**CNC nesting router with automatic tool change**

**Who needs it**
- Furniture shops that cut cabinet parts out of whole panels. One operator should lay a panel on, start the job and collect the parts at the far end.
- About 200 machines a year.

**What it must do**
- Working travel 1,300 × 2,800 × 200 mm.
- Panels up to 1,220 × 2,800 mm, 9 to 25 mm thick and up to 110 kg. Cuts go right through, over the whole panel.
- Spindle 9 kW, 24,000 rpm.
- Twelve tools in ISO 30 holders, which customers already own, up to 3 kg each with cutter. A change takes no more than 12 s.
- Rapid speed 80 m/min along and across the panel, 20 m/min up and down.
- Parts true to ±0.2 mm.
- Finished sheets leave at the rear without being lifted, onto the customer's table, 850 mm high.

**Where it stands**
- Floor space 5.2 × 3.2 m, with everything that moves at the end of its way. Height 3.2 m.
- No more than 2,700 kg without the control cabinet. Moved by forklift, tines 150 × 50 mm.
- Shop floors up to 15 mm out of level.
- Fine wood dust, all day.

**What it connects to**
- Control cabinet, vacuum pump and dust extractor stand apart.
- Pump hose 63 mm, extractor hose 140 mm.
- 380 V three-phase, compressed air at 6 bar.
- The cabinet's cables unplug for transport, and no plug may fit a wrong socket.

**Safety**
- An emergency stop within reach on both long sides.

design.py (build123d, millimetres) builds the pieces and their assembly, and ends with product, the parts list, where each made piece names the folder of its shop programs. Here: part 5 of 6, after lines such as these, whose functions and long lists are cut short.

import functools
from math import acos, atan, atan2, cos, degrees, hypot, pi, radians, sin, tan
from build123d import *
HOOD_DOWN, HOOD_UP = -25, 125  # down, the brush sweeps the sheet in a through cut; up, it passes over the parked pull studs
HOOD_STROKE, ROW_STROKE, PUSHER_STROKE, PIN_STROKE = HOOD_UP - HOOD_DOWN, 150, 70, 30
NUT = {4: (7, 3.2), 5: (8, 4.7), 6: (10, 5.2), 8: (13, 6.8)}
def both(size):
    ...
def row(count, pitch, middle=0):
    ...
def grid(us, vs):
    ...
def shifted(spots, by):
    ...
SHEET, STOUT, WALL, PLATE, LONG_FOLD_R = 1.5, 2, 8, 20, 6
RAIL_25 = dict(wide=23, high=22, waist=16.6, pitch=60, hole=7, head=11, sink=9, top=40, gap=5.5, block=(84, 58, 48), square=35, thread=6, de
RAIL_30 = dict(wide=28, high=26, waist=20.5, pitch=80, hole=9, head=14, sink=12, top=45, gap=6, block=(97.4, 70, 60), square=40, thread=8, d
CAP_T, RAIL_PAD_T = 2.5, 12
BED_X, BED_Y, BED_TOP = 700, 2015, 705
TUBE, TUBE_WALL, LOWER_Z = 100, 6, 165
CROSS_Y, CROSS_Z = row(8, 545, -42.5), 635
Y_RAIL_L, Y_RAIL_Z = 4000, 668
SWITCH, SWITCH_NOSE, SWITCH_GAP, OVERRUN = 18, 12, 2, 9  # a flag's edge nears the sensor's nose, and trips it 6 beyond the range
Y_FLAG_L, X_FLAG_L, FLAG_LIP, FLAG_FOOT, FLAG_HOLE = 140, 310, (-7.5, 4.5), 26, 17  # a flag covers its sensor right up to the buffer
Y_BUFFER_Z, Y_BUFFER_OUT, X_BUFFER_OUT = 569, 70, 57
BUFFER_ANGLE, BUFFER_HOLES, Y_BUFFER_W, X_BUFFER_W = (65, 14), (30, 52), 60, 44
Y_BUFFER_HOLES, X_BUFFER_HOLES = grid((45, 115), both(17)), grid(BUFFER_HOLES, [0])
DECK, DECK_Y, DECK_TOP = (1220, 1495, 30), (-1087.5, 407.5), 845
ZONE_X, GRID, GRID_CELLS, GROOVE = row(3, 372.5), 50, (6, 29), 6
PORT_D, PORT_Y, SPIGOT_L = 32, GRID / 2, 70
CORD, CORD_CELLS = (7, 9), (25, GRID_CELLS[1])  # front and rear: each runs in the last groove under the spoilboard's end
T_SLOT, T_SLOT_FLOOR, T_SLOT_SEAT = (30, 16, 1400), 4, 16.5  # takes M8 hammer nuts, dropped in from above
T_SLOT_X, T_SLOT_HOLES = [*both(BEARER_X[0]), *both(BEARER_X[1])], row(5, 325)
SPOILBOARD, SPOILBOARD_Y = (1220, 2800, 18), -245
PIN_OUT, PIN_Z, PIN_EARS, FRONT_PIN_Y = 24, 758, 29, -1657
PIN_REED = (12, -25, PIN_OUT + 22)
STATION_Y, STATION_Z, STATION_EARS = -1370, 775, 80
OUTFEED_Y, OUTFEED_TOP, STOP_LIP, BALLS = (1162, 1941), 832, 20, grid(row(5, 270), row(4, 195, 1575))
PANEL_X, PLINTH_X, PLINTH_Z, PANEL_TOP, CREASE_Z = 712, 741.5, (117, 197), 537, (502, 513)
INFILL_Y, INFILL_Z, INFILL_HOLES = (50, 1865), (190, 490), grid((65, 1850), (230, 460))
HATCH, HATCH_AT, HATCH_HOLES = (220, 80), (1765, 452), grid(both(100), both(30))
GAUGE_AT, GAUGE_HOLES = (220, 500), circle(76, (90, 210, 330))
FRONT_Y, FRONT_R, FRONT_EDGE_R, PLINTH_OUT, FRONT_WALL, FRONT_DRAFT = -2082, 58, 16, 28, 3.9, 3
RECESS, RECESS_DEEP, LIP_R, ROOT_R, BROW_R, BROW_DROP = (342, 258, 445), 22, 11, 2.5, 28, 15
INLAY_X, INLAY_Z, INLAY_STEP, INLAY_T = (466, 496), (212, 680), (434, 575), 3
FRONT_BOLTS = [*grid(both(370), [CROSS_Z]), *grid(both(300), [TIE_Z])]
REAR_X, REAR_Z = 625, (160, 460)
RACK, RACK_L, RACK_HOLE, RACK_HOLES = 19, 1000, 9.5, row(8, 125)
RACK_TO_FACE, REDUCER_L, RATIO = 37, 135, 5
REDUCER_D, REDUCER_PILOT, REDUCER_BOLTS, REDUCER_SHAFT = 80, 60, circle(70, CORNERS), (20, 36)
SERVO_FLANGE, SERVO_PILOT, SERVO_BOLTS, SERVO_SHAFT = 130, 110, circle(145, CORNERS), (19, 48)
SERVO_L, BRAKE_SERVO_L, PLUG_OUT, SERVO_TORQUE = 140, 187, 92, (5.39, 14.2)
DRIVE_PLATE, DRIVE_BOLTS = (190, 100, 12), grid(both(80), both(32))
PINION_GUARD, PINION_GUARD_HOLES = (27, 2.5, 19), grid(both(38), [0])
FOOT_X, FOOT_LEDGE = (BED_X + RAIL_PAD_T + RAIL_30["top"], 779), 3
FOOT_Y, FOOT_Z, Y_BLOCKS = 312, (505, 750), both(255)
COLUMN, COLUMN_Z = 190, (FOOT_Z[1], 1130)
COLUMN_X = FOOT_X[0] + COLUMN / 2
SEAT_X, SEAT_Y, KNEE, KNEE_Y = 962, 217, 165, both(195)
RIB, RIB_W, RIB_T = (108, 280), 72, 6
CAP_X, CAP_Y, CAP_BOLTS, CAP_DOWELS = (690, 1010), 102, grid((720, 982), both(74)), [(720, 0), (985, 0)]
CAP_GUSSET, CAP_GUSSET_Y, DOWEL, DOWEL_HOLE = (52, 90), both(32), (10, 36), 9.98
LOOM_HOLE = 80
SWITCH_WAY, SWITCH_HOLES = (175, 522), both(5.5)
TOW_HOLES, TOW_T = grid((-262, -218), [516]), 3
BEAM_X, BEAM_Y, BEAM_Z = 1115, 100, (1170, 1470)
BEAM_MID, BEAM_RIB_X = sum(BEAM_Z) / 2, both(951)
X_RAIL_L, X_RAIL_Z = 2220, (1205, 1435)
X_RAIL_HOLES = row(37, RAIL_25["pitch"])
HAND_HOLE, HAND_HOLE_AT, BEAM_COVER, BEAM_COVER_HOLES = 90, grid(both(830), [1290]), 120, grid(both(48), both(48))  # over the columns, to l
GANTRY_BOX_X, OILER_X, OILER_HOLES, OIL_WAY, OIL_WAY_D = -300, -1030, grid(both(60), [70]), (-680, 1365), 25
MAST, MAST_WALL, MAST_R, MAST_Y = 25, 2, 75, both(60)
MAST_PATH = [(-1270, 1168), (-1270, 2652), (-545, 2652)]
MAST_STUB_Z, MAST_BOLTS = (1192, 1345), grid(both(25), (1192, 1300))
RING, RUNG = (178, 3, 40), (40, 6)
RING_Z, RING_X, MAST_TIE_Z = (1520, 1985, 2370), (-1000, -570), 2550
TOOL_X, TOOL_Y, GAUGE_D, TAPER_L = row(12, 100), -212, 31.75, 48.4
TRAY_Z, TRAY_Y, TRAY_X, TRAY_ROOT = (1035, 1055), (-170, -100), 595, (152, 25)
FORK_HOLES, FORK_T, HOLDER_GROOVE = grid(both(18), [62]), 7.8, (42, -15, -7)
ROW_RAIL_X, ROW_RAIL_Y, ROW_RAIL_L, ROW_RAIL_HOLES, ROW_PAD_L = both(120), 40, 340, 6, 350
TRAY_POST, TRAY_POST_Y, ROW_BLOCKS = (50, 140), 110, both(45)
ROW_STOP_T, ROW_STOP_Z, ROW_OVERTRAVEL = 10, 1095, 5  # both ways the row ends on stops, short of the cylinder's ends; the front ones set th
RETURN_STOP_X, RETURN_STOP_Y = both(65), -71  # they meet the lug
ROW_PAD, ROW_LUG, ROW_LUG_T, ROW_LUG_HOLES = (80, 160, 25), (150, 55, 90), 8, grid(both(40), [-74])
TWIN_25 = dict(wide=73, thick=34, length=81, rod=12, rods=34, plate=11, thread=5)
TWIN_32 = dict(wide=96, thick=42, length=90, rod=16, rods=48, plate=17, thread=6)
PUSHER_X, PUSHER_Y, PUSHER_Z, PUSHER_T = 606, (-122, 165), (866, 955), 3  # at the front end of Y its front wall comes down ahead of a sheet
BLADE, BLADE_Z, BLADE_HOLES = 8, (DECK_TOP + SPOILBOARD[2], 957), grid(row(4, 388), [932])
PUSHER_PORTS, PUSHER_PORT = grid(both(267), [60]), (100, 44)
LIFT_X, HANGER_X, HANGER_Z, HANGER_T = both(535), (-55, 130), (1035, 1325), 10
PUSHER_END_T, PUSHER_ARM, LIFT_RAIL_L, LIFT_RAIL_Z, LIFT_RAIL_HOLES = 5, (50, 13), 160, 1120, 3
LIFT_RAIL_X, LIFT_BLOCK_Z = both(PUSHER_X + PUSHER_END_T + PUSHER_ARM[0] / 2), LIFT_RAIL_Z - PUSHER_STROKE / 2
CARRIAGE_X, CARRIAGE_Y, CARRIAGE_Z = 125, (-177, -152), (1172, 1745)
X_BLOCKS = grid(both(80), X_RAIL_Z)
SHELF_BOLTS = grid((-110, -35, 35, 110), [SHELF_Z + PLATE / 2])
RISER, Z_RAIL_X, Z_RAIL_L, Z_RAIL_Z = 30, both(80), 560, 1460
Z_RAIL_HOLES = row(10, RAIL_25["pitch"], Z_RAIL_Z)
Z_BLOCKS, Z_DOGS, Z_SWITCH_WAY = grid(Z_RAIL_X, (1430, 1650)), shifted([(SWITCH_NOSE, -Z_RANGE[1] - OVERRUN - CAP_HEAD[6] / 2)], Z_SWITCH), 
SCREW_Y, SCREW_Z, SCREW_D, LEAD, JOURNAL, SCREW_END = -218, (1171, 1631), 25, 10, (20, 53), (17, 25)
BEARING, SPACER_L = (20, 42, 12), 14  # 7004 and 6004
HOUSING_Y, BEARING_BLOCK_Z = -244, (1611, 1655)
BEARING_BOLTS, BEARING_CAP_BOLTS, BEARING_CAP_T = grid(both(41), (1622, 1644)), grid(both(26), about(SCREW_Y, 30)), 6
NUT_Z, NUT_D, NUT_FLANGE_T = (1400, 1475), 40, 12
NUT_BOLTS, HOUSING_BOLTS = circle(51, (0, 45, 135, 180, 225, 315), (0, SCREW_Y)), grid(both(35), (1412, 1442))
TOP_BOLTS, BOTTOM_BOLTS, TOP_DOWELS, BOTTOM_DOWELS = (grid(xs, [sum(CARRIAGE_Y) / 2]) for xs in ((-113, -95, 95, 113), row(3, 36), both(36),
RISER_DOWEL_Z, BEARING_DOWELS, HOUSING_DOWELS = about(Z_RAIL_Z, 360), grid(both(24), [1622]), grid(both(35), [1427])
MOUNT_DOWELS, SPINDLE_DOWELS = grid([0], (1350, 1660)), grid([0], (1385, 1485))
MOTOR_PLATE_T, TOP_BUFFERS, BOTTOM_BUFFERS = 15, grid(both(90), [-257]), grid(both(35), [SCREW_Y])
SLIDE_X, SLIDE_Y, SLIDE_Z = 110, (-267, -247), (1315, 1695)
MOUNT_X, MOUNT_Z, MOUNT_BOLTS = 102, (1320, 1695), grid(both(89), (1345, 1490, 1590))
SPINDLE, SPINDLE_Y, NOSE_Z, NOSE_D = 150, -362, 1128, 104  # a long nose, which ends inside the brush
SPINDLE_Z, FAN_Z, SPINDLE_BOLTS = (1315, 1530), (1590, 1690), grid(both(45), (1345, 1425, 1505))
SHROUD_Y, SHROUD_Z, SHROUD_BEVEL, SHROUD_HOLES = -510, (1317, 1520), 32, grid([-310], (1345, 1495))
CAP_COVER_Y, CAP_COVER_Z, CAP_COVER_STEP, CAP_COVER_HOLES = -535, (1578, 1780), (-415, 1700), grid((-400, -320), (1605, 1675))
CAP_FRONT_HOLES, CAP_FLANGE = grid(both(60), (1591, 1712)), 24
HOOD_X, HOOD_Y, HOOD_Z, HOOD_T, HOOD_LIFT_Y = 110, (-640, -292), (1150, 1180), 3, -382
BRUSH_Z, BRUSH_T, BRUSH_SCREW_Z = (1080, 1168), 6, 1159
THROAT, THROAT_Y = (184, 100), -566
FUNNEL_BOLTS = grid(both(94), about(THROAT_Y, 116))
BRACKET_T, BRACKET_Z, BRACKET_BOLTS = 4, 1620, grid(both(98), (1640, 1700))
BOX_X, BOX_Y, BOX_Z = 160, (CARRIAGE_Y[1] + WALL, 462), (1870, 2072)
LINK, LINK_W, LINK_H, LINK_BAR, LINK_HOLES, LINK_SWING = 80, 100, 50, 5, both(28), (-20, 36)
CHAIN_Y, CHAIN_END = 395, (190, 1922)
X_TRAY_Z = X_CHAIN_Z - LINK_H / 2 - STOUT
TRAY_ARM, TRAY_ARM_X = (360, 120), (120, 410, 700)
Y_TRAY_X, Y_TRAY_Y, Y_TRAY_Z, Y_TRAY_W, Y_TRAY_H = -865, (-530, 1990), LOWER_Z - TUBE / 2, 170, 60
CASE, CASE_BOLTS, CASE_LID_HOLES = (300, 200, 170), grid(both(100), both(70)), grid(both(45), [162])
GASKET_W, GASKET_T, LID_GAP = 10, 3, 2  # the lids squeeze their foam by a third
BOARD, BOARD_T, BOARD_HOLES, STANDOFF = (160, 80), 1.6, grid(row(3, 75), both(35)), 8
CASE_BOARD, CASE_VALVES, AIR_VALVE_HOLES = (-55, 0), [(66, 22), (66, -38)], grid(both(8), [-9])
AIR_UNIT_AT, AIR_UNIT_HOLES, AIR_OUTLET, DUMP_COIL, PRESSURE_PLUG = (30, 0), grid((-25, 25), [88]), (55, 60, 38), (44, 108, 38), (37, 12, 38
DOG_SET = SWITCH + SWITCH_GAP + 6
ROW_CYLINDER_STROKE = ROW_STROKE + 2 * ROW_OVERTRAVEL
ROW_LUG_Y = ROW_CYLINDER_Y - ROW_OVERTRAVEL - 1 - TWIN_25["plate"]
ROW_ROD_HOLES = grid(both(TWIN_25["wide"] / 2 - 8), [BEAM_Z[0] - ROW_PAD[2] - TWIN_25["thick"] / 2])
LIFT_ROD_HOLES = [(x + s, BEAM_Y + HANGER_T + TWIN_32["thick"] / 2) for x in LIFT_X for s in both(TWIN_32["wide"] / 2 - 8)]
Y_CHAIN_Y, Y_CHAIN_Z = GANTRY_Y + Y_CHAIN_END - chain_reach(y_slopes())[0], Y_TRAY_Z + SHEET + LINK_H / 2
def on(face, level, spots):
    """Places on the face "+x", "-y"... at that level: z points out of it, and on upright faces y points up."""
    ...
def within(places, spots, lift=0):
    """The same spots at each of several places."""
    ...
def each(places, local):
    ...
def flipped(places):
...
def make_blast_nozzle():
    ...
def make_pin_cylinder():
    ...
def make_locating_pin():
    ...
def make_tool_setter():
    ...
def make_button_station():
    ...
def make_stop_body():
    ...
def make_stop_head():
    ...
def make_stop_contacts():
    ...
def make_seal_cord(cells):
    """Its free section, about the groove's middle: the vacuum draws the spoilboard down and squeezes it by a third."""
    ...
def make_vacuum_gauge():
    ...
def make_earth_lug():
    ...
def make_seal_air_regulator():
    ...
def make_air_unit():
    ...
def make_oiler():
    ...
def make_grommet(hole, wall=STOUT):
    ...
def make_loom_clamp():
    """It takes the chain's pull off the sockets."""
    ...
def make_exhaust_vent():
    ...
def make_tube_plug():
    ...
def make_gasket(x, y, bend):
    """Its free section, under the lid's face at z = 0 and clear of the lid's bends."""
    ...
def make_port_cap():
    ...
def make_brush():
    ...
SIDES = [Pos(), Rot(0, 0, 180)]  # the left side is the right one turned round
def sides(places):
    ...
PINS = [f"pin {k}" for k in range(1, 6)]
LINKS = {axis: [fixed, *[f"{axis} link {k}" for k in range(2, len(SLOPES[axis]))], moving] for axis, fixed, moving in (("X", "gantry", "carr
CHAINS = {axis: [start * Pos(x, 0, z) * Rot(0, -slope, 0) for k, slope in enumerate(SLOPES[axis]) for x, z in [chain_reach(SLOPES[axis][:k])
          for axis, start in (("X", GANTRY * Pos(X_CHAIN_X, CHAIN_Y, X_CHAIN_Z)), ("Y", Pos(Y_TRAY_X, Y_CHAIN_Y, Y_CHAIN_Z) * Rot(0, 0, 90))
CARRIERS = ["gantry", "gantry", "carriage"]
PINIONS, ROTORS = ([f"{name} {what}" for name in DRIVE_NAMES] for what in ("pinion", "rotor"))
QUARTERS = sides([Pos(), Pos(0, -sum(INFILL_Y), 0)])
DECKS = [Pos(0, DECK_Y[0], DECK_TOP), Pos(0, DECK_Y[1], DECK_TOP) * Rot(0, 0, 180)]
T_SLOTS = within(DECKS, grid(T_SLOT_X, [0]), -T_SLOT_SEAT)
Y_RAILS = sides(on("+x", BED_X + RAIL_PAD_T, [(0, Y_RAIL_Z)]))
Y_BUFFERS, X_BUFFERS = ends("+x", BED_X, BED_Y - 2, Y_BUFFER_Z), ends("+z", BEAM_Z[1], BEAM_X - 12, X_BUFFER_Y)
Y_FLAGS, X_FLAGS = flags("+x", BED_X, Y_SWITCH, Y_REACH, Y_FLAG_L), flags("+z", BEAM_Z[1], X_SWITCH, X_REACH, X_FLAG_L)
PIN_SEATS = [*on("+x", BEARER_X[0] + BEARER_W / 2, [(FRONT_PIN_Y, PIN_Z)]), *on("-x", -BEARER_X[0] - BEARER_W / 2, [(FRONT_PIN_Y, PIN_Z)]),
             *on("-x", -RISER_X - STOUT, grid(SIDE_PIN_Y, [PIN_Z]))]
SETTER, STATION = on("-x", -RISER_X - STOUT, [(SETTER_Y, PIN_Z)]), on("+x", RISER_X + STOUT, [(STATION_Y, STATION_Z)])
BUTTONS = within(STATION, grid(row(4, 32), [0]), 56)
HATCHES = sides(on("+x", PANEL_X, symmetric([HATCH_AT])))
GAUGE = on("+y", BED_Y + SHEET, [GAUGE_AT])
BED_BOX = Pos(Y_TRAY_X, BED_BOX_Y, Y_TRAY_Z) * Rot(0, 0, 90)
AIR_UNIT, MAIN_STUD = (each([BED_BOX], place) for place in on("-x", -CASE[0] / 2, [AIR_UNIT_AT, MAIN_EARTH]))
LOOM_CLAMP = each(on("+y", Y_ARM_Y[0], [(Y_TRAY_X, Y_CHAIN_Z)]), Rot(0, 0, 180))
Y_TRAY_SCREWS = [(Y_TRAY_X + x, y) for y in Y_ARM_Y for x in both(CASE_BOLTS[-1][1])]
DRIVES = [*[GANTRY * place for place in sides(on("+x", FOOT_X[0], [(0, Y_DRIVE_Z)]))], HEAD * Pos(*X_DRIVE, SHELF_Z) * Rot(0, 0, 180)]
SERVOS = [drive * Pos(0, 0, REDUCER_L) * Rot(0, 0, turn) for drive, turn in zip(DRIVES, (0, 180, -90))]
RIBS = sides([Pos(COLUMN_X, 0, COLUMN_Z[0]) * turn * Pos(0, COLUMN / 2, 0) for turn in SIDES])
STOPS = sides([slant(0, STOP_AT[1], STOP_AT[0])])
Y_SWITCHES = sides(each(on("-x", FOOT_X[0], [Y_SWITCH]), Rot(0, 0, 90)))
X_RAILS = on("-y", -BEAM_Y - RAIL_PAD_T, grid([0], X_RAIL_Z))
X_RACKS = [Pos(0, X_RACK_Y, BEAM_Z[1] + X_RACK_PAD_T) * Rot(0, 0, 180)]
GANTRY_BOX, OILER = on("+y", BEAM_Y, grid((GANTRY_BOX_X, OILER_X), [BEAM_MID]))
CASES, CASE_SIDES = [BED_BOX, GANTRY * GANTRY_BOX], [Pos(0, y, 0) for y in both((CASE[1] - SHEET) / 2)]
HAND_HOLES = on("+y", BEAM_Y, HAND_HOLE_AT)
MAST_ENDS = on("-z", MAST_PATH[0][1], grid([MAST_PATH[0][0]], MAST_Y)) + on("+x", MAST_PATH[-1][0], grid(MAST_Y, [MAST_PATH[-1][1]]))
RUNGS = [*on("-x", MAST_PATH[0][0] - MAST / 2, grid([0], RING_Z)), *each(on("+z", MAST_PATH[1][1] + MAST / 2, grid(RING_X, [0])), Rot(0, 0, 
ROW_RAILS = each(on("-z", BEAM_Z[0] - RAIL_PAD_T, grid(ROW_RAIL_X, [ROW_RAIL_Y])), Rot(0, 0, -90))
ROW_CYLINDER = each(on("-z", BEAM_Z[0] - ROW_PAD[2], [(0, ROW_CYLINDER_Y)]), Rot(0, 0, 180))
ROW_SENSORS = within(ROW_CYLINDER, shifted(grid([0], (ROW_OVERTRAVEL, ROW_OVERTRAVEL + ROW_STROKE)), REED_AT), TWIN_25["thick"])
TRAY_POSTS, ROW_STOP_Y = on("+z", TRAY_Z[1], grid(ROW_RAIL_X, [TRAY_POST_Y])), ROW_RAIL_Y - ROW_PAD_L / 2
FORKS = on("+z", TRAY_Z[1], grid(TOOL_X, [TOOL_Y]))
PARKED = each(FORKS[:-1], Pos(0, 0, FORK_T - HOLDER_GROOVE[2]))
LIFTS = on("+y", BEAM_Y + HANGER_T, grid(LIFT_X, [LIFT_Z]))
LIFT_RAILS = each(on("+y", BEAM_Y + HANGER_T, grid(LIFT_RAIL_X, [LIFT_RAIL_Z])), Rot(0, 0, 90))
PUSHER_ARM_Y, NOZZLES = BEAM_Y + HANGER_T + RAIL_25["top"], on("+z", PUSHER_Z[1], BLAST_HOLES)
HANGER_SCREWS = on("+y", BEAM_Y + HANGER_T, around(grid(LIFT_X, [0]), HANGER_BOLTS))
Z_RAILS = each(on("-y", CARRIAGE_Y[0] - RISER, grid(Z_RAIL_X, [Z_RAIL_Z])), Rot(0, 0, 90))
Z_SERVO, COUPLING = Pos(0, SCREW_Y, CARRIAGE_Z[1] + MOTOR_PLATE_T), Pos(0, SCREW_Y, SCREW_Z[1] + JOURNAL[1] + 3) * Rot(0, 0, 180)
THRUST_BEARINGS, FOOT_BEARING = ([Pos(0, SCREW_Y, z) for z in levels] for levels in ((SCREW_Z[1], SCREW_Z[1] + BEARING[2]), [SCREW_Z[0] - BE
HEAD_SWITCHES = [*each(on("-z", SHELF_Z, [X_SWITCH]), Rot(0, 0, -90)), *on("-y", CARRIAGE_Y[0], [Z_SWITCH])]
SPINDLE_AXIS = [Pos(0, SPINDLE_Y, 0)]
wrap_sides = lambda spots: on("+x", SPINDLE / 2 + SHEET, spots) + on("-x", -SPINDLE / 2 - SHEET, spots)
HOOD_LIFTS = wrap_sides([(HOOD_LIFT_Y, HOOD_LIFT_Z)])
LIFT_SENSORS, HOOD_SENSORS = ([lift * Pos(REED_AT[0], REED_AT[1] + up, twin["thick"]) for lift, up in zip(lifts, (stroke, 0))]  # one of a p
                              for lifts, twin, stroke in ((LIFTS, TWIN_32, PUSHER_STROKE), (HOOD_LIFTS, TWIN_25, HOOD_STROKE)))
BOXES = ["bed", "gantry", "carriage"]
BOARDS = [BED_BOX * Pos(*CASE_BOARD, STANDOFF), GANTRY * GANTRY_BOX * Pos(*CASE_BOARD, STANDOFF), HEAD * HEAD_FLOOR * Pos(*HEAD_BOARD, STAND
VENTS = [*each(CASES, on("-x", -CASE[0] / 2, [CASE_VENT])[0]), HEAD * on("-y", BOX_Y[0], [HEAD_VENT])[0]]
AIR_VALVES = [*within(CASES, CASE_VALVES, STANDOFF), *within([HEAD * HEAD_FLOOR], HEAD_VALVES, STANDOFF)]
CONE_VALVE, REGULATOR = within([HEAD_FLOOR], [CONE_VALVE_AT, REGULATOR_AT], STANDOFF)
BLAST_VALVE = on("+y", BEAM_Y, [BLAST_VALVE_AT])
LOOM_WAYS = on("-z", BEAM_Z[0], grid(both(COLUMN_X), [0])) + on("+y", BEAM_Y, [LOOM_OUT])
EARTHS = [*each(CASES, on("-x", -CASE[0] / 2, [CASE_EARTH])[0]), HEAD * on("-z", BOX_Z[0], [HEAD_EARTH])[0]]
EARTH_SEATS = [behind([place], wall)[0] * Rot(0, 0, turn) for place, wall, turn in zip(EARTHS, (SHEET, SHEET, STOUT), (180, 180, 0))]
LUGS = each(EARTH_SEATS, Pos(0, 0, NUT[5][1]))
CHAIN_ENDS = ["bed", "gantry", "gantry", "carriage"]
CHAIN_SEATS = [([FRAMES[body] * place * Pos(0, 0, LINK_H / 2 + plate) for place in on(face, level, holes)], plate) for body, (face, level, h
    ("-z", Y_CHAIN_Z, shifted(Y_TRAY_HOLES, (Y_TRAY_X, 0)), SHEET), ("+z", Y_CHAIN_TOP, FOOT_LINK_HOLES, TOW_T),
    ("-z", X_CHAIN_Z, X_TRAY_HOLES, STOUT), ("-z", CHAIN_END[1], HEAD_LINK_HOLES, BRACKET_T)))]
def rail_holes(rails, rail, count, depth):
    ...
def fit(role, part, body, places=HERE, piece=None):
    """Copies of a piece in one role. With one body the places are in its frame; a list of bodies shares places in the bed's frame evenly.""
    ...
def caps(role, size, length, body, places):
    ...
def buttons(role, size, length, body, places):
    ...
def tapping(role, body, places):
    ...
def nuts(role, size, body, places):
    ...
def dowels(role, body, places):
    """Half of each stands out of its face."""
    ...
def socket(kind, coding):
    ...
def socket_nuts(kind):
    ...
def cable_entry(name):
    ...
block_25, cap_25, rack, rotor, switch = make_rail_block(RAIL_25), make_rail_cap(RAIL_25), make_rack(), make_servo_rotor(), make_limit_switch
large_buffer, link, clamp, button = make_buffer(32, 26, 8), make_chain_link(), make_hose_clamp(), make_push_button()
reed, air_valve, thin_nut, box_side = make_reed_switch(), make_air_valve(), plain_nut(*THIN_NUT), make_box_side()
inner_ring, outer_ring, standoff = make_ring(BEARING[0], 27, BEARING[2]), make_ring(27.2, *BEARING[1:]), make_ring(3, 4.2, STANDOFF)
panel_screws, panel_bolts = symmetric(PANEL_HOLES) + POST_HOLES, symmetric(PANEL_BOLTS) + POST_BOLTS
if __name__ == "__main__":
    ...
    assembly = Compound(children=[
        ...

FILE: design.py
        *nuts("ball nuts", 8, "bed", on("-z", OUTFEED_TOP - STOUT, BALLS)),  # Nut M8
        *fit("Pin cylinder", make_pin_cylinder(), "bed", PIN_SEATS),  # Pin cylinder
        *fit("Locating pin", make_locating_pin(), PINS, PIN_SEATS),  # Locating pin
        *fit("Pin sensor", reed, "bed", each(PIN_SEATS, Pos(PIN_REED))),  # Pin sensor
        *fit("Tool setter", make_tool_setter(), "bed", SETTER),  # Tool setter
        *caps("ear screws", 5, 16, "bed", within(PIN_SEATS + SETTER, grid(both(PIN_EARS), [0]), 6)),  # Cap screw M5x16

        *fit("Button station", make_button_station(), "bed", STATION),  # Button station
        *fit("Black button", button, "bed", BUTTONS[:2]),  # Black button
        *fit("Red button", button, "bed", BUTTONS[2:3]),  # Red button
        *fit("Green button", button, "bed", BUTTONS[3:]),  # Green button
        *caps("station screws", 5, 16, "bed", within(STATION, grid(both(STATION_EARS), [0]), 4)),  # Cap screw M5x16
        *fit("Deck plate", make_deck_plate(), "bed", DECKS),  # Deck plate
        *fit("Deck spigot", make_deck_spigot(), "bed", within(DECKS, grid(ZONE_X, [PORT_Y]), -GROOVE - 2)),  # Deck spigot
        *fit("T-slot strip", make_t_slot_strip(), "bed", T_SLOTS),  # T-slot strip
        *caps("deck screws", 6, 25, "bed", within(T_SLOTS, grid([0], T_SLOT_HOLES), T_SLOT_FLOOR)),  # Cap screw M6x25
        *fit("Seal cord", make_seal_cord(CORD_CELLS[0]), "bed", within(DECKS[:1], grid(ZONE_X, [(GRID_CELLS[1] - CORD_CELLS[0]) * GRID / 2]))),  # Seal cord
        *fit("Rear seal cord", make_seal_cord(CORD_CELLS[1]), "bed", within(DECKS[1:], grid(ZONE_X, [0]))),  # Rear seal cord
        *fit("Spoilboard", make_spoilboard(), "bed", [Pos(0, SPOILBOARD_Y, DECK_TOP)]),  # Spoilboard

        *fit("Infill panel", make_infill_panel(), "bed", QUARTERS),  # Infill panel
        *buttons("infill screws", 5, 10, "bed", sides(on("+x", BED_X + SHEET, symmetric(INFILL_HOLES)))),  # Button screw M5x10
        *fit("Side panel", make_side_panel(), "bed", SIDES),  # Side panel
        *fit("Mirrored side panel", make_mirrored_side_panel(), "bed", SIDES),  # Mirrored side panel
        *fit("Centre panel", make_centre_panel(), "bed", SIDES),  # Centre panel
        *fit("Centre inlay", make_centre_inlay(), "bed", sides([Pos(PANEL_X - SHEET, 0, 0)])),  # Centre inlay
        *fit("Plinth spacer", make_plinth_spacer(), "bed", sides(on("+x", BED_X, panel_bolts))),  # Plinth spacer
        *buttons("panel screws", 5, 10, "bed", sides(on("+x", BED_X + SHEET, panel_screws))),  # Button screw M5x10
        *caps("plinth screws", 6, 50, "bed", sides(on("+x", PLINTH_X, panel_bolts))),  # Cap screw M6x50
        *fit("Hatch", make_hatch(), "bed", HATCHES),  # Hatch
        *tapping("hatch screws", "bed", within(HATCHES, HATCH_HOLES, SHEET)),  # Tapping screw
        *fit("Front cover", make_front_cover(), "bed"),  # Front cover
        *fit("Front panel", make_front_panel(), "bed"),  # Front panel
        *fit("Front inlay", make_front_inlay(), "bed", [Pos(0, FRONT_Y + FRONT_WALL + INLAY_T / 2, 0) * side for side in SIDES]),  # Front inlay
        *fit("Front spacer", make_front_spacer(), "bed", on("-y", CROSS_Y[0] - TUBE / 2, FRONT_BOLTS)),  # Front spacer
        *caps("front screws", 6, 70, "bed", on("-y", FRONT_Y + RECESS_DEEP - SHEET, FRONT_BOLTS)),  # Cap screw M6x70
        *fit("Rear cover", make_rear_cover(), "bed"),  # Rear cover
        *buttons("rear screws", 5, 10, "bed", on("+y", BED_Y + SHEET, grid(both(REAR_X), REAR_Z))),  # Button screw M5x10
        *fit("Vacuum gauge", make_vacuum_gauge(), "bed", GAUGE),  # Vacuum gauge
        *tapping("gauge screws", "bed", within(GAUGE, GAUGE_HOLES, 2)),  # Tapping screw

        *fit("Y tray", make_y_tray(), "bed", [Pos(Y_TRAY_X, 0, Y_TRAY_Z)]),  # Y tray
        *buttons("Y tray screws", 6, 10, "bed", on("+z", Y_TRAY_Z + SHEET, Y_TRAY_SCREWS[2:])),  # Button screw M6x10
        *fit("Loom clamp", make_loom_clamp(), "bed", LOOM_CLAMP),  # Loom clamp
        *caps("loom clamp screws", 6, 60, "bed", on("+z", Y_CHAIN_Z + LINK_H / 2, Y_TRAY_SCREWS[:2])),  # Cap screw M6x60
        *fit("Bed box", make_bed_box(), "bed", [BED_BOX]),  # Bed box
        *fit("Gantry box", make_gantry_box(), "gantry", [GANTRY_BOX]),  # Gantry box
        *fit("bed box side", box_side, "bed", [BED_BOX * CASE_SIDES[0]], "Box side"),  # Box side
        *fit("gantry box side", box_side, "gantry", [GANTRY_BOX * CASE_SIDES[1]], "Box side"),  # Box side
        *fit("Socket panel", make_socket_panel(), "bed", [BED_BOX * CASE_SIDES[1]]),  # Socket panel
        *fit("Entry panel", make_entry_panel(), "gantry", [GANTRY_BOX * CASE_SIDES[0]]),  # Entry panel
        *fit("Box lid", make_box_lid(), BOXES[:2], CASES),  # Box lid
        *fit("Box gasket", make_gasket(both(CASE[0] / 2), both(CASE[1] / 2), SHEET), BOXES[:2], each(CASES, Pos(0, 0, CASE[2] + LID_GAP))),  # Box gasket
        *buttons("box screws", 6, 10, BOXES[:2], within(CASES, CASE_BOLTS, SHEET)),  # Button screw M6x10
        *tapping("box lid screws", BOXES[:2], [box * place for box in CASES for place in sides(on("+x", CASE[0] / 2 + SHEET, CASE_LID_HOLES))]),  # Tapping screw
        *socket("Spindle", 0),  # Spindle socket A
        *socket_nuts("Spindle"),  # Spindle socket nut
        *socket("Servo", 0),  # Servo socket A
        *socket("Servo", 1),  # Servo socket B
        *socket("Servo", 2),  # Servo socket C
        *socket("Servo", 3),  # Servo socket D
        *socket_nuts("Servo"),  # Servo socket nut
        *socket("Encoder", 0),  # Encoder socket A
        *socket("Encoder", 1),  # Encoder socket B
        *socket("Encoder", 2),  # Encoder socket C
        *socket("Encoder", 3),  # Encoder socket D
        *socket_nuts("Encoder"),  # Encoder socket nut
        *socket("Trunk", 0),  # Trunk socket A
        *socket("Trunk", 1),  # Trunk socket B
        *socket("Trunk", 2),  # Trunk socket C
        *socket_nuts("Trunk"),  # Trunk socket nut
        *socket("Control", 0),  # Control socket A
        *socket("Control", 1),  # Control socket B
        *socket("Control", 2),  # Control socket C
        *socket_nuts("Control"),  # Control socket nut
        *fit("Air unit", make_air_unit(), "bed", AIR_UNIT),  # Air unit
        *tapping("air unit screws", "bed", within(AIR_UNIT, AIR_UNIT_HOLES, 2)),  # Tapping screw
        *cable_entry("Table entry"),  # Table entry
        *cable_entry("Air entry"),  # Air entry
        *cable_entry("Loom entry"),  # Loom entry
        *cable_entry("Beam entry"),  # Beam entry
        *cable_entry("Cylinder entry"),  # Cylinder entry
        *cable_entry("Carriage entry"),  # Carriage entry
        *cable_entry("Chain entry"),  # Chain entry
        *fit("Exhaust vent", make_exhaust_vent(), BOXES, VENTS),  # Exhaust vent
        *fit("IO board", make_io_board(), BOXES, BOARDS),  # IO board
        *fit("board standoffs", standoff, BOXES, within(BOARDS, BOARD_HOLES, -STANDOFF), "Standoff"),  # Standoff
        *caps("board screws", 3, 8, BOXES, within(BOARDS, BOARD_HOLES, BOARD_T)),  # Cap screw M3x8
        *fit("Air valve", air_valve, BOXES, AIR_VALVES),  # Air valve
        *fit("valve standoffs", standoff, BOXES, within(AIR_VALVES, AIR_VALVE_HOLES, -STANDOFF), "Standoff"),  # Standoff
        *caps("air valve screws", 3, 25, BOXES, within(AIR_VALVES, AIR_VALVE_HOLES, 18)),  # Cap screw M3x25
        *fit("cone valve", air_valve, "carriage", [CONE_VALVE], "Air valve"),  # Air valve
        *fit("Seal air regulator", make_seal_air_regulator(), "carriage", [REGULATOR]),  # Seal air regulator
        *fit("spindle air standoffs", standoff, "carriage", within([CONE_VALVE, REGULATOR], AIR_VALVE_HOLES, -STANDOFF), "Standoff"),  # Standoff
        *caps("spindle air screws", 3, 25, "carriage", within([CONE_VALVE, REGULATOR], AIR_VALVE_HOLES, 18)),  # Cap screw M3x25
        *buttons("earth studs", 5, 16, BOXES, EARTHS),  # Button screw M5x16
        *nuts("earth stud nuts", 5, BOXES, EARTH_SEATS),  # Nut M5
        *fit("Earth lug", make_earth_lug(), BOXES, LUGS),  # Earth lug
        *fit("Toothed washer", make_ring(5.3, 10, 0.6), BOXES, each(LUGS, Pos(0, 0, 1))),  # Toothed washer
        *nuts("earth lug nuts", 5, BOXES, each(LUGS, Pos(0, 0, 1.6))),  # Nut M5
        *buttons("main earth stud", 6, 20, "bed", behind(MAIN_STUD, SHEET)),  # Button screw M6x20
        *nuts("main stud nut", 6, "bed", MAIN_STUD),  # Nut M6
        *fit("Washer M6", make_ring(6.4, 12, 1.6), "bed", each(MAIN_STUD, Pos(0, 0, NUT[6][1]))),  # Washer M6
        *nuts("main earth nut", 6, "bed", each(MAIN_STUD, Pos(0, 0, NUT[6][1] + 1.6))),  # Nut M6

        *fit("Block 30", make_rail_block(RAIL_30), "gantry", within(Y_RAILS, grid(Y_BLOCKS, [0]))),  # Block 30
        *fit("Foot plate", make_foot_plate(), "gantry", SIDES),  # Foot plate
        *caps("foot screws", 8, 20, "gantry", sides(on("+x", sum(FOOT_X) / 2, block_holes(grid(Y_BLOCKS, [Y_RAIL_Z]), RAIL_30)))),  # Cap screw M8x20
        *fit("Column seat", make_column_seat(), "gantry", SIDES),  # Column seat
        *fit("Seat gusset", make_seat_gusset(), "gantry", sides([Pos(FOOT_X[1], y, FOOT_Z[1] - PLATE) for y in KNEE_Y])),  # Seat gusset
        *fit("Column", make_column(), "gantry", sides([Pos(COLUMN_X, 0, 0)])),  # Column
        *fit("Rib cheek", make_rib_cheek(), "gantry", within(RIBS, grid(both((RIB_W - RIB_T) / 2), [0]))),  # Rib cheek
        *fit("Rib face", make_rib_face(), "gantry", each(RIBS, Pos(0, RIB[0], 0) * Rot(degrees(atan2(*RIB)), 0, 0))),  # Rib face
        *fit("Cap plate", make_cap_plate(), "gantry", sides([Pos(0, 0, COLUMN_Z[1])])),  # Cap plate
        *fit("Cap gusset", make_cap_gusset(), "gantry", sides([Pos(COLUMN_X + COLUMN / 2, y, COLUMN_Z[1]) for y in CAP_GUSSET_Y])),  # Cap gusset
        *fit("Dowel", make_dowel(*DOWEL), "gantry", sides(on("+z", COLUMN_Z[1] + 1, CAP_DOWELS))),  # Dowel
        *caps("beam bolts", 12, 35, "gantry", sides(on("-z", COLUMN_Z[1], CAP_BOLTS))),  # Cap screw M12x35
        *fit("Drive cover shell", make_drive_cover_shell(), "gantry", SIDES),  # Drive cover shell
        *fit("Drive cover face", make_drive_cover_face(), "gantry", SIDES),  # Drive cover face
        *fit("Drive cover band", make_drive_cover_band(), "gantry", SIDES),  # Drive cover band
        *caps("drive cover screws", 5, 10, "gantry", sides(on("+x", FOOT_X[1] + STOUT, COVER_HOLES))),  # Cap screw M5x10
        *fit("Stop body", make_stop_body(), "gantry", STOPS),  # Stop body
        *fit("Stop head", make_stop_head(), "gantry", STOPS),  # Stop head
        *fit("Stop contacts", make_stop_contacts(), "gantry", STOPS),  # Stop contacts
        *fit("Y switches", switch, "gantry", Y_SWITCHES, "Limit switch"),  # Limit switch
        *caps("Y switch screws", 3, 25, "gantry", within(Y_SWITCHES, grid([0], SWITCH_HOLES), SWITCH)),  # Cap screw M3x25
        *fit("Chain bracket", make_chain_bracket(), "gantry"),  # Chain bracket
        *caps("tow screws", 6, 16, "gantry", [SIDES[1] * place for place in on("-x", FOOT_X[0] - TOW_T, TOW_HOLES)]),  # Cap screw M6x16

        *fit("Drive plate", make_drive_plate(), CARRIERS, DRIVES),  # Drive plate
        *fit("Reducer case", make_reducer_case(), CARRIERS, DRIVES),  # Reducer case
        *fit("Reducer output", make_reducer_output(), PINIONS, DRIVES),  # Reducer output
        *fit("Reducer input", make_reducer_input(), ROTORS, DRIVES),  # Reducer input
        *caps("reducer screws", 6, 16, CARRIERS, flipped(within(DRIVES, REDUCER_BOLTS, 6.5 - DRIVE_PLATE[2]))),  # Cap screw M6x16
        *fit("Key", make_key(), PINIONS, DRIVES),  # Key
        *fit("Pinion", make_pinion(), PINIONS, DRIVES),  # Pinion
        *fit("Pinion washer", make_ring(6.6, 26, 2), PINIONS, flipped(each(DRIVES, Pos(0, 0, -RACK_TO_FACE)))),  # Pinion washer
        *buttons("pinion screws", 6, 16, PINIONS, flipped(each(DRIVES, Pos(0, 0, -RACK_TO_FACE - 2)))),  # Button screw M6x16
        *fit("Pinion guard", make_pinion_guard(), CARRIERS, DRIVES),  # Pinion guard
        *buttons("pinion guard screws", 4, 12, CARRIERS, flipped(within(DRIVES, PINION_GUARD_HOLES, -DRIVE_PLATE[2] - 3))),  # Button screw M4x12
        *caps("hub screws", 5, 16, ROTORS, each(DRIVES, HUB_SCREW[0])),  # Cap screw M5x16
        *fit("Servo case", make_servo_case(SERVO_L), CARRIERS, SERVOS),  # Servo case
        *fit("Servo rotor", rotor, ROTORS, SERVOS),  # Servo rotor
        *caps("servo screws", 8, 25, CARRIERS, within(SERVOS, SERVO_BOLTS, 12)),  # Cap screw M8x25
        *fit("Y drive washers", make_ring(10.5, 20, 2), CARRIERS[:2], within(DRIVES[:2], DRIVE_BOLTS, FOOT_X[1] - FOOT_X[0]), "Washer M10"),  # Washer M10
        *fit("X drive washers", make_ring(10.5, 20, 2), CARRIERS[2:], within(DRIVES[2:], DRIVE_BOLTS, PLATE), "Washer M10"),  # Washer M10
        *caps("Y drive bolts", 10, 35, CARRIERS[:2], within(DRIVES[:2], DRIVE_BOLTS, FOOT_X[1] - FOOT_X[0] + 2)),  # Cap screw M10x35
        *caps("X drive bolts", 10, 35, CARRIERS[2:], within(DRIVES[2:], DRIVE_BOLTS, PLATE + 2)),  # Cap screw M10x35

        *fit("Beam", make_beam(), "gantry"),  # Beam
        *fit("Beam rib", make_beam_rib(), "gantry", [Pos(x, 0, 0) for x in BEAM_RIB_X]),  # Beam rib
        *fit("Beam end", make_beam_end(), "gantry", sides([Pos(BEAM_X, 0, 0)])),  # Beam end
        *fit("Beam pad", make_beam_pad(), "gantry", sides([Pos(0, 0, BEAM_Z[0] - PLATE)])),  # Beam pad
        *fit("X rail pad", make_x_rail_pad(), "gantry", X_RAILS),  # X rail pad
        *fit("X rack pad", make_x_rack_pad(), "gantry", X_RACKS),  # X rack pad
        *fit("Row rail pad", make_row_rail_pad(), "gantry", ROW_RAILS),  # Row rail pad
        *fit("Row stop", make_row_stop(), "gantry", [Pos(x, ROW_STOP_Y, 0) for x in ROW_RAIL_X]),  # Row stop
        *fit("return stops", make_row_stop(), "gantry", [Pos(x, RETURN_STOP_Y, 0) for x in RETURN_STOP_X], "Row stop"),  # Row stop
        *fit("Row cylinder pad", make_row_cylinder_pad(), "gantry", each(on("-z", BEAM_Z[0], [(0, 0)]), Rot(0, 0, -90))),  # Row cylinder pad
        *fit("Tray arm", make_tray_arm(), "gantry", [Pos(x, BEAM_Y, X_TRAY_Z) * Rot(0, 0, 90) for x in TRAY_ARM_X]),  # Tray arm
        *fit("X tray", make_x_tray(), "gantry", [Pos(0, 0, X_TRAY_Z)]),  # X tray
        *fit("X rail", make_rail(RAIL_25, X_RAIL_L, len(X_RAIL_HOLES)), "gantry", X_RAILS),  # X rail
        *caps("X rail screws", 6, 20, "gantry", rail_holes(X_RAILS, RAIL_25, len(X_RAIL_HOLES), RAIL_25["sink"])),  # Cap screw M6x20
        *fit("X rail caps", cap_25, "gantry", rail_holes(X_RAILS, RAIL_25, len(X_RAIL_HOLES), 0), "Rail cap 25"),  # Rail cap 25
        *fit("X racks", rack, "gantry", within(X_RACKS, grid(row(2, RACK_L), [0])), "Rack"),  # Rack
        *caps("X rack screws", 6, 20, "gantry", within(X_RACKS, rack_holes(2), RACK - 7)),  # Cap screw M6x20
        *fit("X buffer bracket", make_x_buffer_bracket(), "gantry", X_BUFFERS),  # X buffer bracket
        *caps("X buffer screws", 8, 25, "gantry", within(X_BUFFERS, X_BUFFER_HOLES, BUFFER_ANGLE[1])),  # Cap screw M8x25
        *fit("X buffers", large_buffer, "gantry", each(X_BUFFERS, on("+x", BUFFER_ANGLE[1], [(0, X_BUFFER_OUT)])[0]), "Buffer"),  # Buffer
        *fit("X flag", make_x_flag(), "gantry", X_FLAGS),  # X flag
        *buttons("X flag screws", 5, 10, "gantry", within(X_FLAGS, flag_holes(X_FLAG_L), STOUT)),  # Button screw M5x10
        *fit("Beam cover", make_beam_cover(), "gantry", HAND_HOLES),  # Beam cover
        *buttons("beam cover screws", 5, 10, "gantry", within(HAND_HOLES, BEAM_COVER_HOLES, STOUT)),  # Button screw M5x10
        *fit("Oiler", make_oiler(), "gantry", [OILER]),  # Oiler
        *buttons("oiler screws", 6, 10, "gantry", within([OILER], OILER_HOLES, 3)),  # Button screw M6x10
        *fit("blast valve", air_valve, "gantry", BLAST_VALVE, "Air valve"),  # Air valve
        *caps("blast valve screws", 3, 25, "gantry", within(BLAST_VALVE, AIR_VALVE_HOLES, 18)),  # Cap screw M3x25
        *fit("Beam grommet", make_grommet(LOOM_HOLE, WALL), "gantry", LOOM_WAYS),  # Beam grommet
        *fit("Oil line grommet", make_grommet(OIL_WAY_D, WALL), "gantry", on("+y", BEAM_Y, [OIL_WAY])),  # Oil line grommet
        *fit("Mast plate", make_mast_plate(), "gantry", [Pos(-BEAM_X - WALL, 0, 0)]),  # Mast plate
        *fit("Mast stub", make_mast_stub(), "gantry", [Pos(0, y, z) for y, z in grid(MAST_Y, MAST_STUB_Z)]),  # Mast stub
        *fit("Mast tube", make_mast_tube(), "gantry", [Pos(0, y, 0) for y in MAST_Y]),  # Mast tube
        *fit("Mast rung", make_mast_rung(), "gantry", RUNGS + on("-x", MAST_PATH[0][0] - MAST / 2, [(0, MAST_TIE_Z)])),  # Mast rung
        *fit("Hose ring", make_hose_ring(), "gantry", each(RUNGS, Pos(0, 0, RUNG[1] + RING[0] / 2))),  # Hose ring
        *fit("Tube plug", make_tube_plug(), "gantry", MAST_ENDS),  # Tube plug
        *caps("mast screws", 8, 16, "gantry", on("-x", -BEAM_X - 2 * WALL, MAST_BOLTS)),  # Cap screw M8x16
        *fit("X chain", link, LINKS["X"], CHAINS["X"], "Chain link"),  # Chain link
        *fit("Y chain", link, LINKS["Y"], CHAINS["Y"], "Chain link"),  # Chain link
        *buttons("chain screws", 5, 16, CHAIN_ENDS, [place for seats, plate in CHAIN_SEATS for place in behind(seats, plate + LINK_BAR)]),  # Button screw M5x16
        *nuts("chain nuts", 5, CHAIN_ENDS, [place for seats, _ in CHAIN_SEATS for place in seats]),  # Nut M5

        *fit("Row rail", make_rail(RAIL_25, ROW_RAIL_L, ROW_RAIL_HOLES), "gantry", ROW_RAILS),  # Row rail
        *caps("row rail screws", 6, 20, "gantry", rail_holes(ROW_RAILS, RAIL_25, ROW_RAIL_HOLES, RAIL_25["sink"])),  # Cap screw M6x20
        *fit("row blocks", block_25, "tool row", within(ROW_RAILS, shifted(grid(ROW_BLOCKS, [0]), (TRAY_POST_Y - ROW_RAIL_Y, 0))), "Block 25"),  # Block 25
        *fit("Tray post", make_tray_post(), "tool row", TRAY_POSTS),  # Tray post
        *fit("Tool tray", make_tool_tray(), "tool row"),  # Tool tray
        *caps("post screws", 6, 90, "tool row", behind(within(TRAY_POSTS, POST_SCREWS), TRAY_Z[1] - TRAY_Z[0])),  # Cap screw M6x90
        *fit("Shock absorber", make_shock_absorber(), "gantry", on("+y", TRAY_POST_Y - TRAY_POST[1] / 2 - ROW_STROKE, grid(ROW_RAIL_X, [ROW_STOP_Z]))),  # Shock absorber
        *fit("absorber nuts", thin_nut, "gantry", on("-y", ROW_STOP_Y - ROW_STOP_T, grid(ROW_RAIL_X, [ROW_STOP_Z])), "Thin nut"),  # Thin nut
        *fit("return absorbers", make_shock_absorber(), "gantry", on("-y", ROW_LUG_Y, grid(RETURN_STOP_X, [ROW_STOP_Z])), "Shock absorber"),  # Shock absorber
        *fit("absorber nuts", thin_nut, "gantry", on("+y", RETURN_STOP_Y, grid(RETURN_STOP_X, [ROW_STOP_Z])), "Thin nut"),  # Thin nut
        *fit("Tool fork", make_tool_fork(), "tool row", FORKS),  # Tool fork
        *caps("fork screws", 6, 16, "tool row", within(FORKS, FORK_HOLES, FORK_T)),  # Cap screw M6x16
        *fit("parked holders", make_tool_holder(), "tool row", PARKED, "Tool holder"),  # Tool holder
        *fit("parked cutter", make_cutter(), "tool row", PARKED[-1:], "Cutter"),  # Cutter
        *fit("Row lug", make_row_lug(), "tool row"),  # Row lug
        *caps("lug screws", 6, 20, "tool row", on("+z", TRAY_Z[1] + ROW_LUG_T, ROW_LUG_HOLES)),  # Cap screw M6x20
        *fit("Row cylinder", make_twin_body(TWIN_25, ROW_CYLINDER_STROKE), "gantry", ROW_CYLINDER),  # Row cylinder
        *fit("Row rods", make_twin_rods(TWIN_25, ROW_CYLINDER_STROKE), "tool row", each(ROW_CYLINDER, Pos(0, -ROW_OVERTRAVEL, 0))),  # Row rods
        *fit("Row sensor", reed, "gantry", ROW_SENSORS),  # Row sensor
        *caps("row cylinder screws", 5, 45, "gantry", within(ROW_CYLINDER, twin_holes(TWIN_25, ROW_CYLINDER_STROKE), TWIN_25["thick"])),  # Cap screw M5x45
        *caps("row rod screws", 5, 16, "tool row", on("-y", ROW_LUG_Y - ROW_LUG_T, ROW_ROD_HOLES)),  # Cap screw M5x16

        *fit("Lift hanger", make_lift_hanger(), "gantry", [Pos(x, BEAM_Y + HANGER_T / 2, 0) * side for x, side in zip(LIFT_X[::-1], SIDES)]),  # Lift hanger
        *fit("Washer M8", make_ring(8.4, 16, 1.6), "gantry", HANGER_SCREWS),  # Washer M8
        *caps("hanger screws", 8, 20, "gantry", each(HANGER_SCREWS, Pos(0, 0, 1.6))),  # Cap screw M8x20
        *fit("Lift rail", make_rail(RAIL_25, LIFT_RAIL_L, LIFT_RAIL_HOLES), "gantry", LIFT_RAILS),  # Lift rail
        *caps("lift rail screws", 6, 20, "gantry", rail_holes(LIFT_RAILS, RAIL_25, LIFT_RAIL_HOLES, RAIL_25["sink"])),  # Cap screw M6x20
        *fit("lift rail caps", cap_25, "gantry", rail_holes(LIFT_RAILS, RAIL_25, LIFT_RAIL_HOLES, 0), "Rail cap 25"),  # Rail cap 25
        *fit("lift blocks", block_25, "pusher", each(LIFT_RAILS, Pos(LIFT_BLOCK_Z - LIFT_RAIL_Z, 0, 0)), "Block 25"),  # Block 25
        *fit("Pusher arm", make_pusher_arm(), "pusher", [Pos(x, PUSHER_ARM_Y, 0) for x in LIFT_RAIL_X]),  # Pusher arm
        *caps("arm screws", 6, 20, "pusher", on("+y", PUSHER_ARM_Y + PUSHER_ARM[1], block_holes(grid(LIFT_RAIL_X, [LIFT_BLOCK_Z]), RAIL_25))),  # Cap screw M6x20
        *fit("Lift cylinder", make_lift_cylinder(), "gantry", LIFTS),  # Lift cylinder
        *fit("Lift rods", make_twin_rods(TWIN_32, PUSHER_STROKE), "pusher", each(LIFTS, Pos(0, -PUSHER_STROKE, 0))),  # Lift rods
        *fit("Lift sensor", reed, "gantry", LIFT_SENSORS),  # Lift sensor
        *fit("Check valve", make_check_valve(), "gantry", each(LIFTS, *lifting_port())),  # Check valve
        *caps("lift screws", 6, 50, "gantry", within(LIFTS, twin_holes(TWIN_32, PUSHER_STROKE), TWIN_32["thick"])),  # Cap screw M6x50
        *fit("Pusher hood", make_pusher_hood(), "pusher"),  # Pusher hood

        *fit("Pusher end", make_pusher_end(), "pusher", [Pos(x, 0, 0) for x in both(PUSHER_X + PUSHER_END_T / 2)]),  # Pusher end
        *fit("Pusher port", make_pusher_port(), "pusher", on("+z", PUSHER_Z[1], PUSHER_PORTS)),  # Pusher port
        *fit("Port cap", make_port_cap(), "pusher", on("+z", PUSHER_Z[1], PUSHER_PORTS)),  # Port cap
        *fit("Blast nozzle", make_blast_nozzle(), "pusher", NOZZLES),  # Blast nozzle
        *fit("nozzle nuts", thin_nut, "pusher", behind(NOZZLES, PUSHER_T), "Thin nut"),  # Thin nut
        *fit("Pusher blade", make_pusher_blade(), "pusher"),  # Pusher blade
        *fit("Blade washer", make_ring(6.4, 18, 1.6), "pusher", on("-y", PUSHER_Y[0] - BLADE, BLADE_HOLES)),  # Blade washer
        *buttons("blade screws", 6, 20, "pusher", on("-y", PUSHER_Y[0] - BLADE - 1.6, BLADE_HOLES)),  # Button screw M6x20
        *nuts("blade nuts", 6, "pusher", on("+y", PUSHER_Y[0] + PUSHER_T, BLADE_HOLES)),  # Nut M6
        *caps("lift rod screws", 6, 16, "pusher", on("-z", PUSHER_Z[1] - PUSHER_T, LIFT_ROD_HOLES)),  # Cap screw M6x16

        *fit("X blocks", block_25, "carriage", on("-y", -BEAM_Y - RAIL_PAD_T, X_BLOCKS), "Block 25"),  # Block 25
        *fit("Carriage plate", make_carriage_plate(), "carriage"),  # Carriage plate
        *caps("carriage screws", 6, 25, "carriage", on("-y", CARRIAGE_Y[0] + 7, block_holes(X_BLOCKS, RAIL_25))),  # Cap screw M6x25
        *fit("Drive shelf", make_drive_shelf(), "carriage"),  # Drive shelf
        *caps("shelf screws", 8, 30, "carriage", on("-y", CARRIAGE_Y[0] + 9, SHELF_BOLTS)),  # Cap screw M8x30
        *fit("head switches", switch, "carriage", HEAD_SWITCHES, "Limit switch"),  # Limit switch
        *caps("head switch screws", 3, 25, "carriage", within(HEAD_SWITCHES, grid([0], SWITCH_HOLES), SWITCH)),  # Cap screw M3x25
        *dowels("riser dowels", "carriage", on("-y", CARRIAGE_Y[0], grid(Z_RAIL_X, RISER_DOWEL_Z))),  # Head dowel
        *dowels("carriage dowels", "carriage", on("-y", CARRIAGE_Y[0], BEARING_DOWELS)),  # Head dowel
        *dowels("carriage dowels", "carriage", on("+z", CARRIAGE_Z[1], TOP_DOWELS) + on("-z", CARRIAGE_Z[0], BOTTOM_DOWELS)),  # Head dowel
        *fit("Rail riser", make_rail_riser(), "carriage", Z_RAILS),  # Rail riser
        *fit("Z rail", make_rail(RAIL_25, Z_RAIL_L, len(Z_RAIL_HOLES)), "carriage", Z_RAILS),  # Z rail
        *caps("Z rail screws", 6, 60, "carriage", rail_holes(Z_RAILS, RAIL_25, len(Z_RAIL_HOLES), RAIL_25["sink"])),  # Cap screw M6x60
        *fit("Z rail caps", cap_25, "carriage", rail_holes(Z_RAILS, RAIL_25, len(Z_RAIL_HOLES), 0), "Rail cap 25"),  # Rail cap 25
        *fit("Bearing block", make_bearing_block(), "carriage"),  # Bearing block
        *caps("bearing block screws", 8, 60, "carriage", on("-y", HOUSING_Y + 22, BEARING_BOLTS)),  # Cap screw M8x60
        *fit("Thrust bearing outer ring", outer_ring, "carriage", THRUST_BEARINGS),  # Thrust bearing outer ring
        *fit("Thrust bearing inner ring", inner_ring, "screw", THRUST_BEARINGS),  # Thrust bearing inner ring
        *fit("Bearing cap", make_bearing_cap(), "carriage", [Pos(0, 0, BEARING_BLOCK_Z[1])]),  # Bearing cap
        *caps("bearing cap screws", 5, 16, "carriage", on("+z", BEARING_BLOCK_Z[1] + BEARING_CAP_T, BEARING_CAP_BOLTS)),  # Cap screw M5x16
        *fit("Ball screw", make_ball_screw(), "screw", [Pos(0, SCREW_Y, 0)]),  # Ball screw
        *fit("Bearing spacer", make_bearing_spacer(), "screw", [Pos(0, SCREW_Y, BEARING_BLOCK_Z[1])]),  # Bearing spacer
        *fit("Lock nut", make_lock_nut(), "screw", [Pos(0, SCREW_Y, BEARING_BLOCK_Z[1] + SPACER_L)]),  # Lock nut
        *fit("Coupling", make_coupling(), "screw", [COUPLING]),  # Coupling
        *caps("coupling screws", 5, 16, "screw", [COUPLING * place for place in COUPLING_SCREWS]),  # Cap screw M5x16
        *fit("Foot bearing outer ring", outer_ring, "carriage", FOOT_BEARING),  # Foot bearing outer ring
        *fit("Foot bearing inner ring", inner_ring, "screw", FOOT_BEARING),  # Foot bearing inner ring
        *fit("Bottom plate", make_bottom_plate(), "carriage"),  # Bottom plate
        *caps("bottom screws", 8, 25, "carriage", on("-z", CARRIAGE_Z[0] - PLATE + 9, BOTTOM_BOLTS)),  # Cap screw M8x25
        *fit("Motor plate", make_motor_plate(), "carriage"),  # Motor plate
        *caps("top screws", 8, 20, "carriage", on("+z", CARRIAGE_Z[1] + MOTOR_PLATE_T - 9, TOP_BOLTS)),  # Cap screw M8x20
        *fit("Z buffer", make_buffer(20, 20, 6), "carriage", on("+z", CARRIAGE_Z[0], BOTTOM_BUFFERS) + on("-z", CARRIAGE_Z[1], TOP_BUFFERS)),  # Z buffer
        *fit("Brake servo case", make_servo_case(BRAKE_SERVO_L), "carriage", [Z_SERVO]),  # Brake servo case
        *fit("Brake servo rotor", rotor, "screw", [Z_SERVO]),  # Brake servo rotor
        *caps("Z servo screws", 8, 25, "carriage", within([Z_SERVO], SERVO_BOLTS, 12)),  # Cap screw M8x25

        *fit("Z blocks", block_25, "slide", each(on("-y", CARRIAGE_Y[0] - RISER, Z_BLOCKS), Rot(0, 0, 90)), "Block 25"),  # Block 25
        *fit("Ball nut", make_ball_nut(), "slide", [Pos(0, SCREW_Y, NUT_Z[1])]),  # Ball nut
        *fit("Nut housing", make_nut_housing(), "slide"),  # Nut housing
        *dowels("housing dowels", "slide", on("-y", SLIDE_Y[1], HOUSING_DOWELS)),  # Head dowel
        *caps("ball nut screws", 6, 25, "slide", on("+z", NUT_Z[1] + NUT_FLANGE_T, NUT_BOLTS)),  # Cap screw M6x25
        *fit("Slide plate", make_slide_plate(), "slide"),  # Slide plate
        *dowels("mount dowels", "slide", on("-y", SLIDE_Y[0], MOUNT_DOWELS)),  # Head dowel
        *caps("Z dog", 6, 60, "slide", on("+y", CARRIAGE_Y[0] - DOG_SET, Z_DOGS)),  # Cap screw M6x60
        *nuts("Z dog nut", 6, "slide", on("+y", SLIDE_Y[1], Z_DOGS)),  # Nut M6
        *caps("slide screws", 6, 20, "slide", on("-y", SLIDE_Y[0] + 7, block_holes(Z_BLOCKS, RAIL_25))),  # Cap screw M6x20
        *caps("housing screws", 8, 25, "slide", on("-y", SLIDE_Y[0] + 9, HOUSING_BOLTS)),  # Cap screw M8x25
        *fit("Spindle plate", make_spindle_plate(), "slide"),  # Spindle plate
        *dowels("spindle dowels", "slide", on("-y", SLIDE_Y[0] - PLATE, SPINDLE_DOWELS)),  # Head dowel
        *caps("mount screws", 8, 25, "slide", on("-y", SLIDE_Y[0] - PLATE + 9, MOUNT_BOLTS)),  # Cap screw M8x25
        *caps("spindle screws", 8, 25, "slide", on("+y", SLIDE_Y[0] - 9, SPINDLE_BOLTS)),  # Cap screw M8x25
        *fit("Spindle body", make_spindle_body(), "slide", SPINDLE_AXIS),  # Spindle body
        *fit("Spindle terminal box", make_spindle_terminal_box(), "slide", SPINDLE_AXIS),  # Spindle terminal box
        *fit("Spindle shaft", make_spindle_shaft(), "spindle", SPINDLE_AXIS),  # Spindle shaft
        *fit("Spindle gripper", make_spindle_gripper(), "spindle", each(SPINDLE_AXIS, Pos(0, 0, NOSE_Z + TAPER_L))),  # Spindle gripper
        *fit("working holder", make_tool_holder(), "spindle", each(SPINDLE_AXIS, Pos(0, 0, NOSE_Z)), "Tool holder"),  # Tool holder
        *fit("working cutter", make_cutter(), "spindle", each(SPINDLE_AXIS, Pos(0, 0, NOSE_Z)), "Cutter"),  # Cutter
        *fit("Shroud front", make_shroud_front(), "slide"),  # Shroud front
        *fit("Shroud side", make_shroud_side(), "slide", [Pos(x, 0, 0) for x in both((SPINDLE + SHEET) / 2)]),  # Shroud side
        *fit("Top cover front", make_top_cover_front(), "slide"),  # Top cover front
        *fit("Top cover side", make_top_cover_side(), "slide", [Pos((SPINDLE + SHEET) / 2, 0, 0)]),  # Top cover side
        *fit("Mirrored top cover side", make_mirrored_top_cover_side(), "slide", [Pos(-(SPINDLE + SHEET) / 2, 0, 0)]),  # Mirrored top cover side
        *tapping("top cover screws", "slide", on("-y", CAP_COVER_Y, CAP_FRONT_HOLES)),  # Tapping screw
        *buttons("shroud screws", 5, 10, "slide", wrap_sides(SHROUD_HOLES + CAP_COVER_HOLES)),  # Button screw M5x10
        *fit("Hood cylinder", make_twin_body(TWIN_25, HOOD_STROKE), "slide", HOOD_LIFTS),  # Hood cylinder
        *fit("Hood rods", make_twin_rods(TWIN_25, HOOD_STROKE), "hood", each(HOOD_LIFTS, Pos(0, -HOOD_UP, 0))),  # Hood rods
        *fit("Hood sensor", reed, "slide", HOOD_SENSORS),  # Hood sensor
        *caps("hood cylinder screws", 5, 45, "slide", within(HOOD_LIFTS, twin_holes(TWIN_25, HOOD_STROKE), TWIN_25["thick"])),  # Cap screw M5x45
        *fit("Dust hood", make_dust_hood(), "hood"),  # Dust hood
        *buttons("hood screws", 5, 10, "hood", on("-z", HOOD_Z[1] - HOOD_T, HOOD_ROD_HOLES)),  # Button screw M5x10
        *fit("Brush", make_brush(), "hood"),  # Brush
        *buttons("brush screws", 4, 16, "hood", BRUSH_SCREWS),  # Button screw M4x16
        *nuts("brush nuts", 4, "hood", behind(BRUSH_SCREWS, HOOD_T + BRUSH_T)),  # Nut M4
        *fit("Hood funnel", make_hood_funnel(), "hood", [Pos(0, THROAT_Y, HOOD_Z[1])]),  # Hood funnel
        *buttons("funnel screws", 4, 12, "hood", on("+z", HOOD_Z[1] + 4, FUNNEL_BOLTS)),  # Button screw M4x12
        *nuts("funnel nuts", 4, "hood", on("-z", HOOD_Z[1] - HOOD_T, FUNNEL_BOLTS)),  # Nut M4

        *fit("Head bracket", make_head_bracket(), "carriage"),  # Head bracket
        *caps("bracket screws", 8, 25, "carriage", on("+y", BOX_Y[0], BRACKET_BOLTS)),  # Cap screw M8x25
        *fit("Bracket cheek", make_bracket_cheek(), "carriage", [Pos(x, 0, 0) for x in both(CARRIAGE_X - BRACKET_T / 2)]),  # Bracket cheek
        *fit("Head box", make_head_box(), "carriage"),  # Head box
        *fit("Head box front", make_head_box_front(), "carriage", [Pos(0, BOX_Y[0], 0)]),  # Head box front
        *fit("Head box end", make_head_box_end(), "carriage", [Pos(0, BOX_Y[1], 0) * Rot(0, 0, 180)]),  # Head box end
        *fit("Chain shelf", make_chain_shelf(), "carriage", [Pos(0, 0, CHAIN_END[1] - LINK_H / 2)]),  # Chain shelf
        *fit("Head box lid", make_head_box_lid(), "carriage"),  # Head box lid
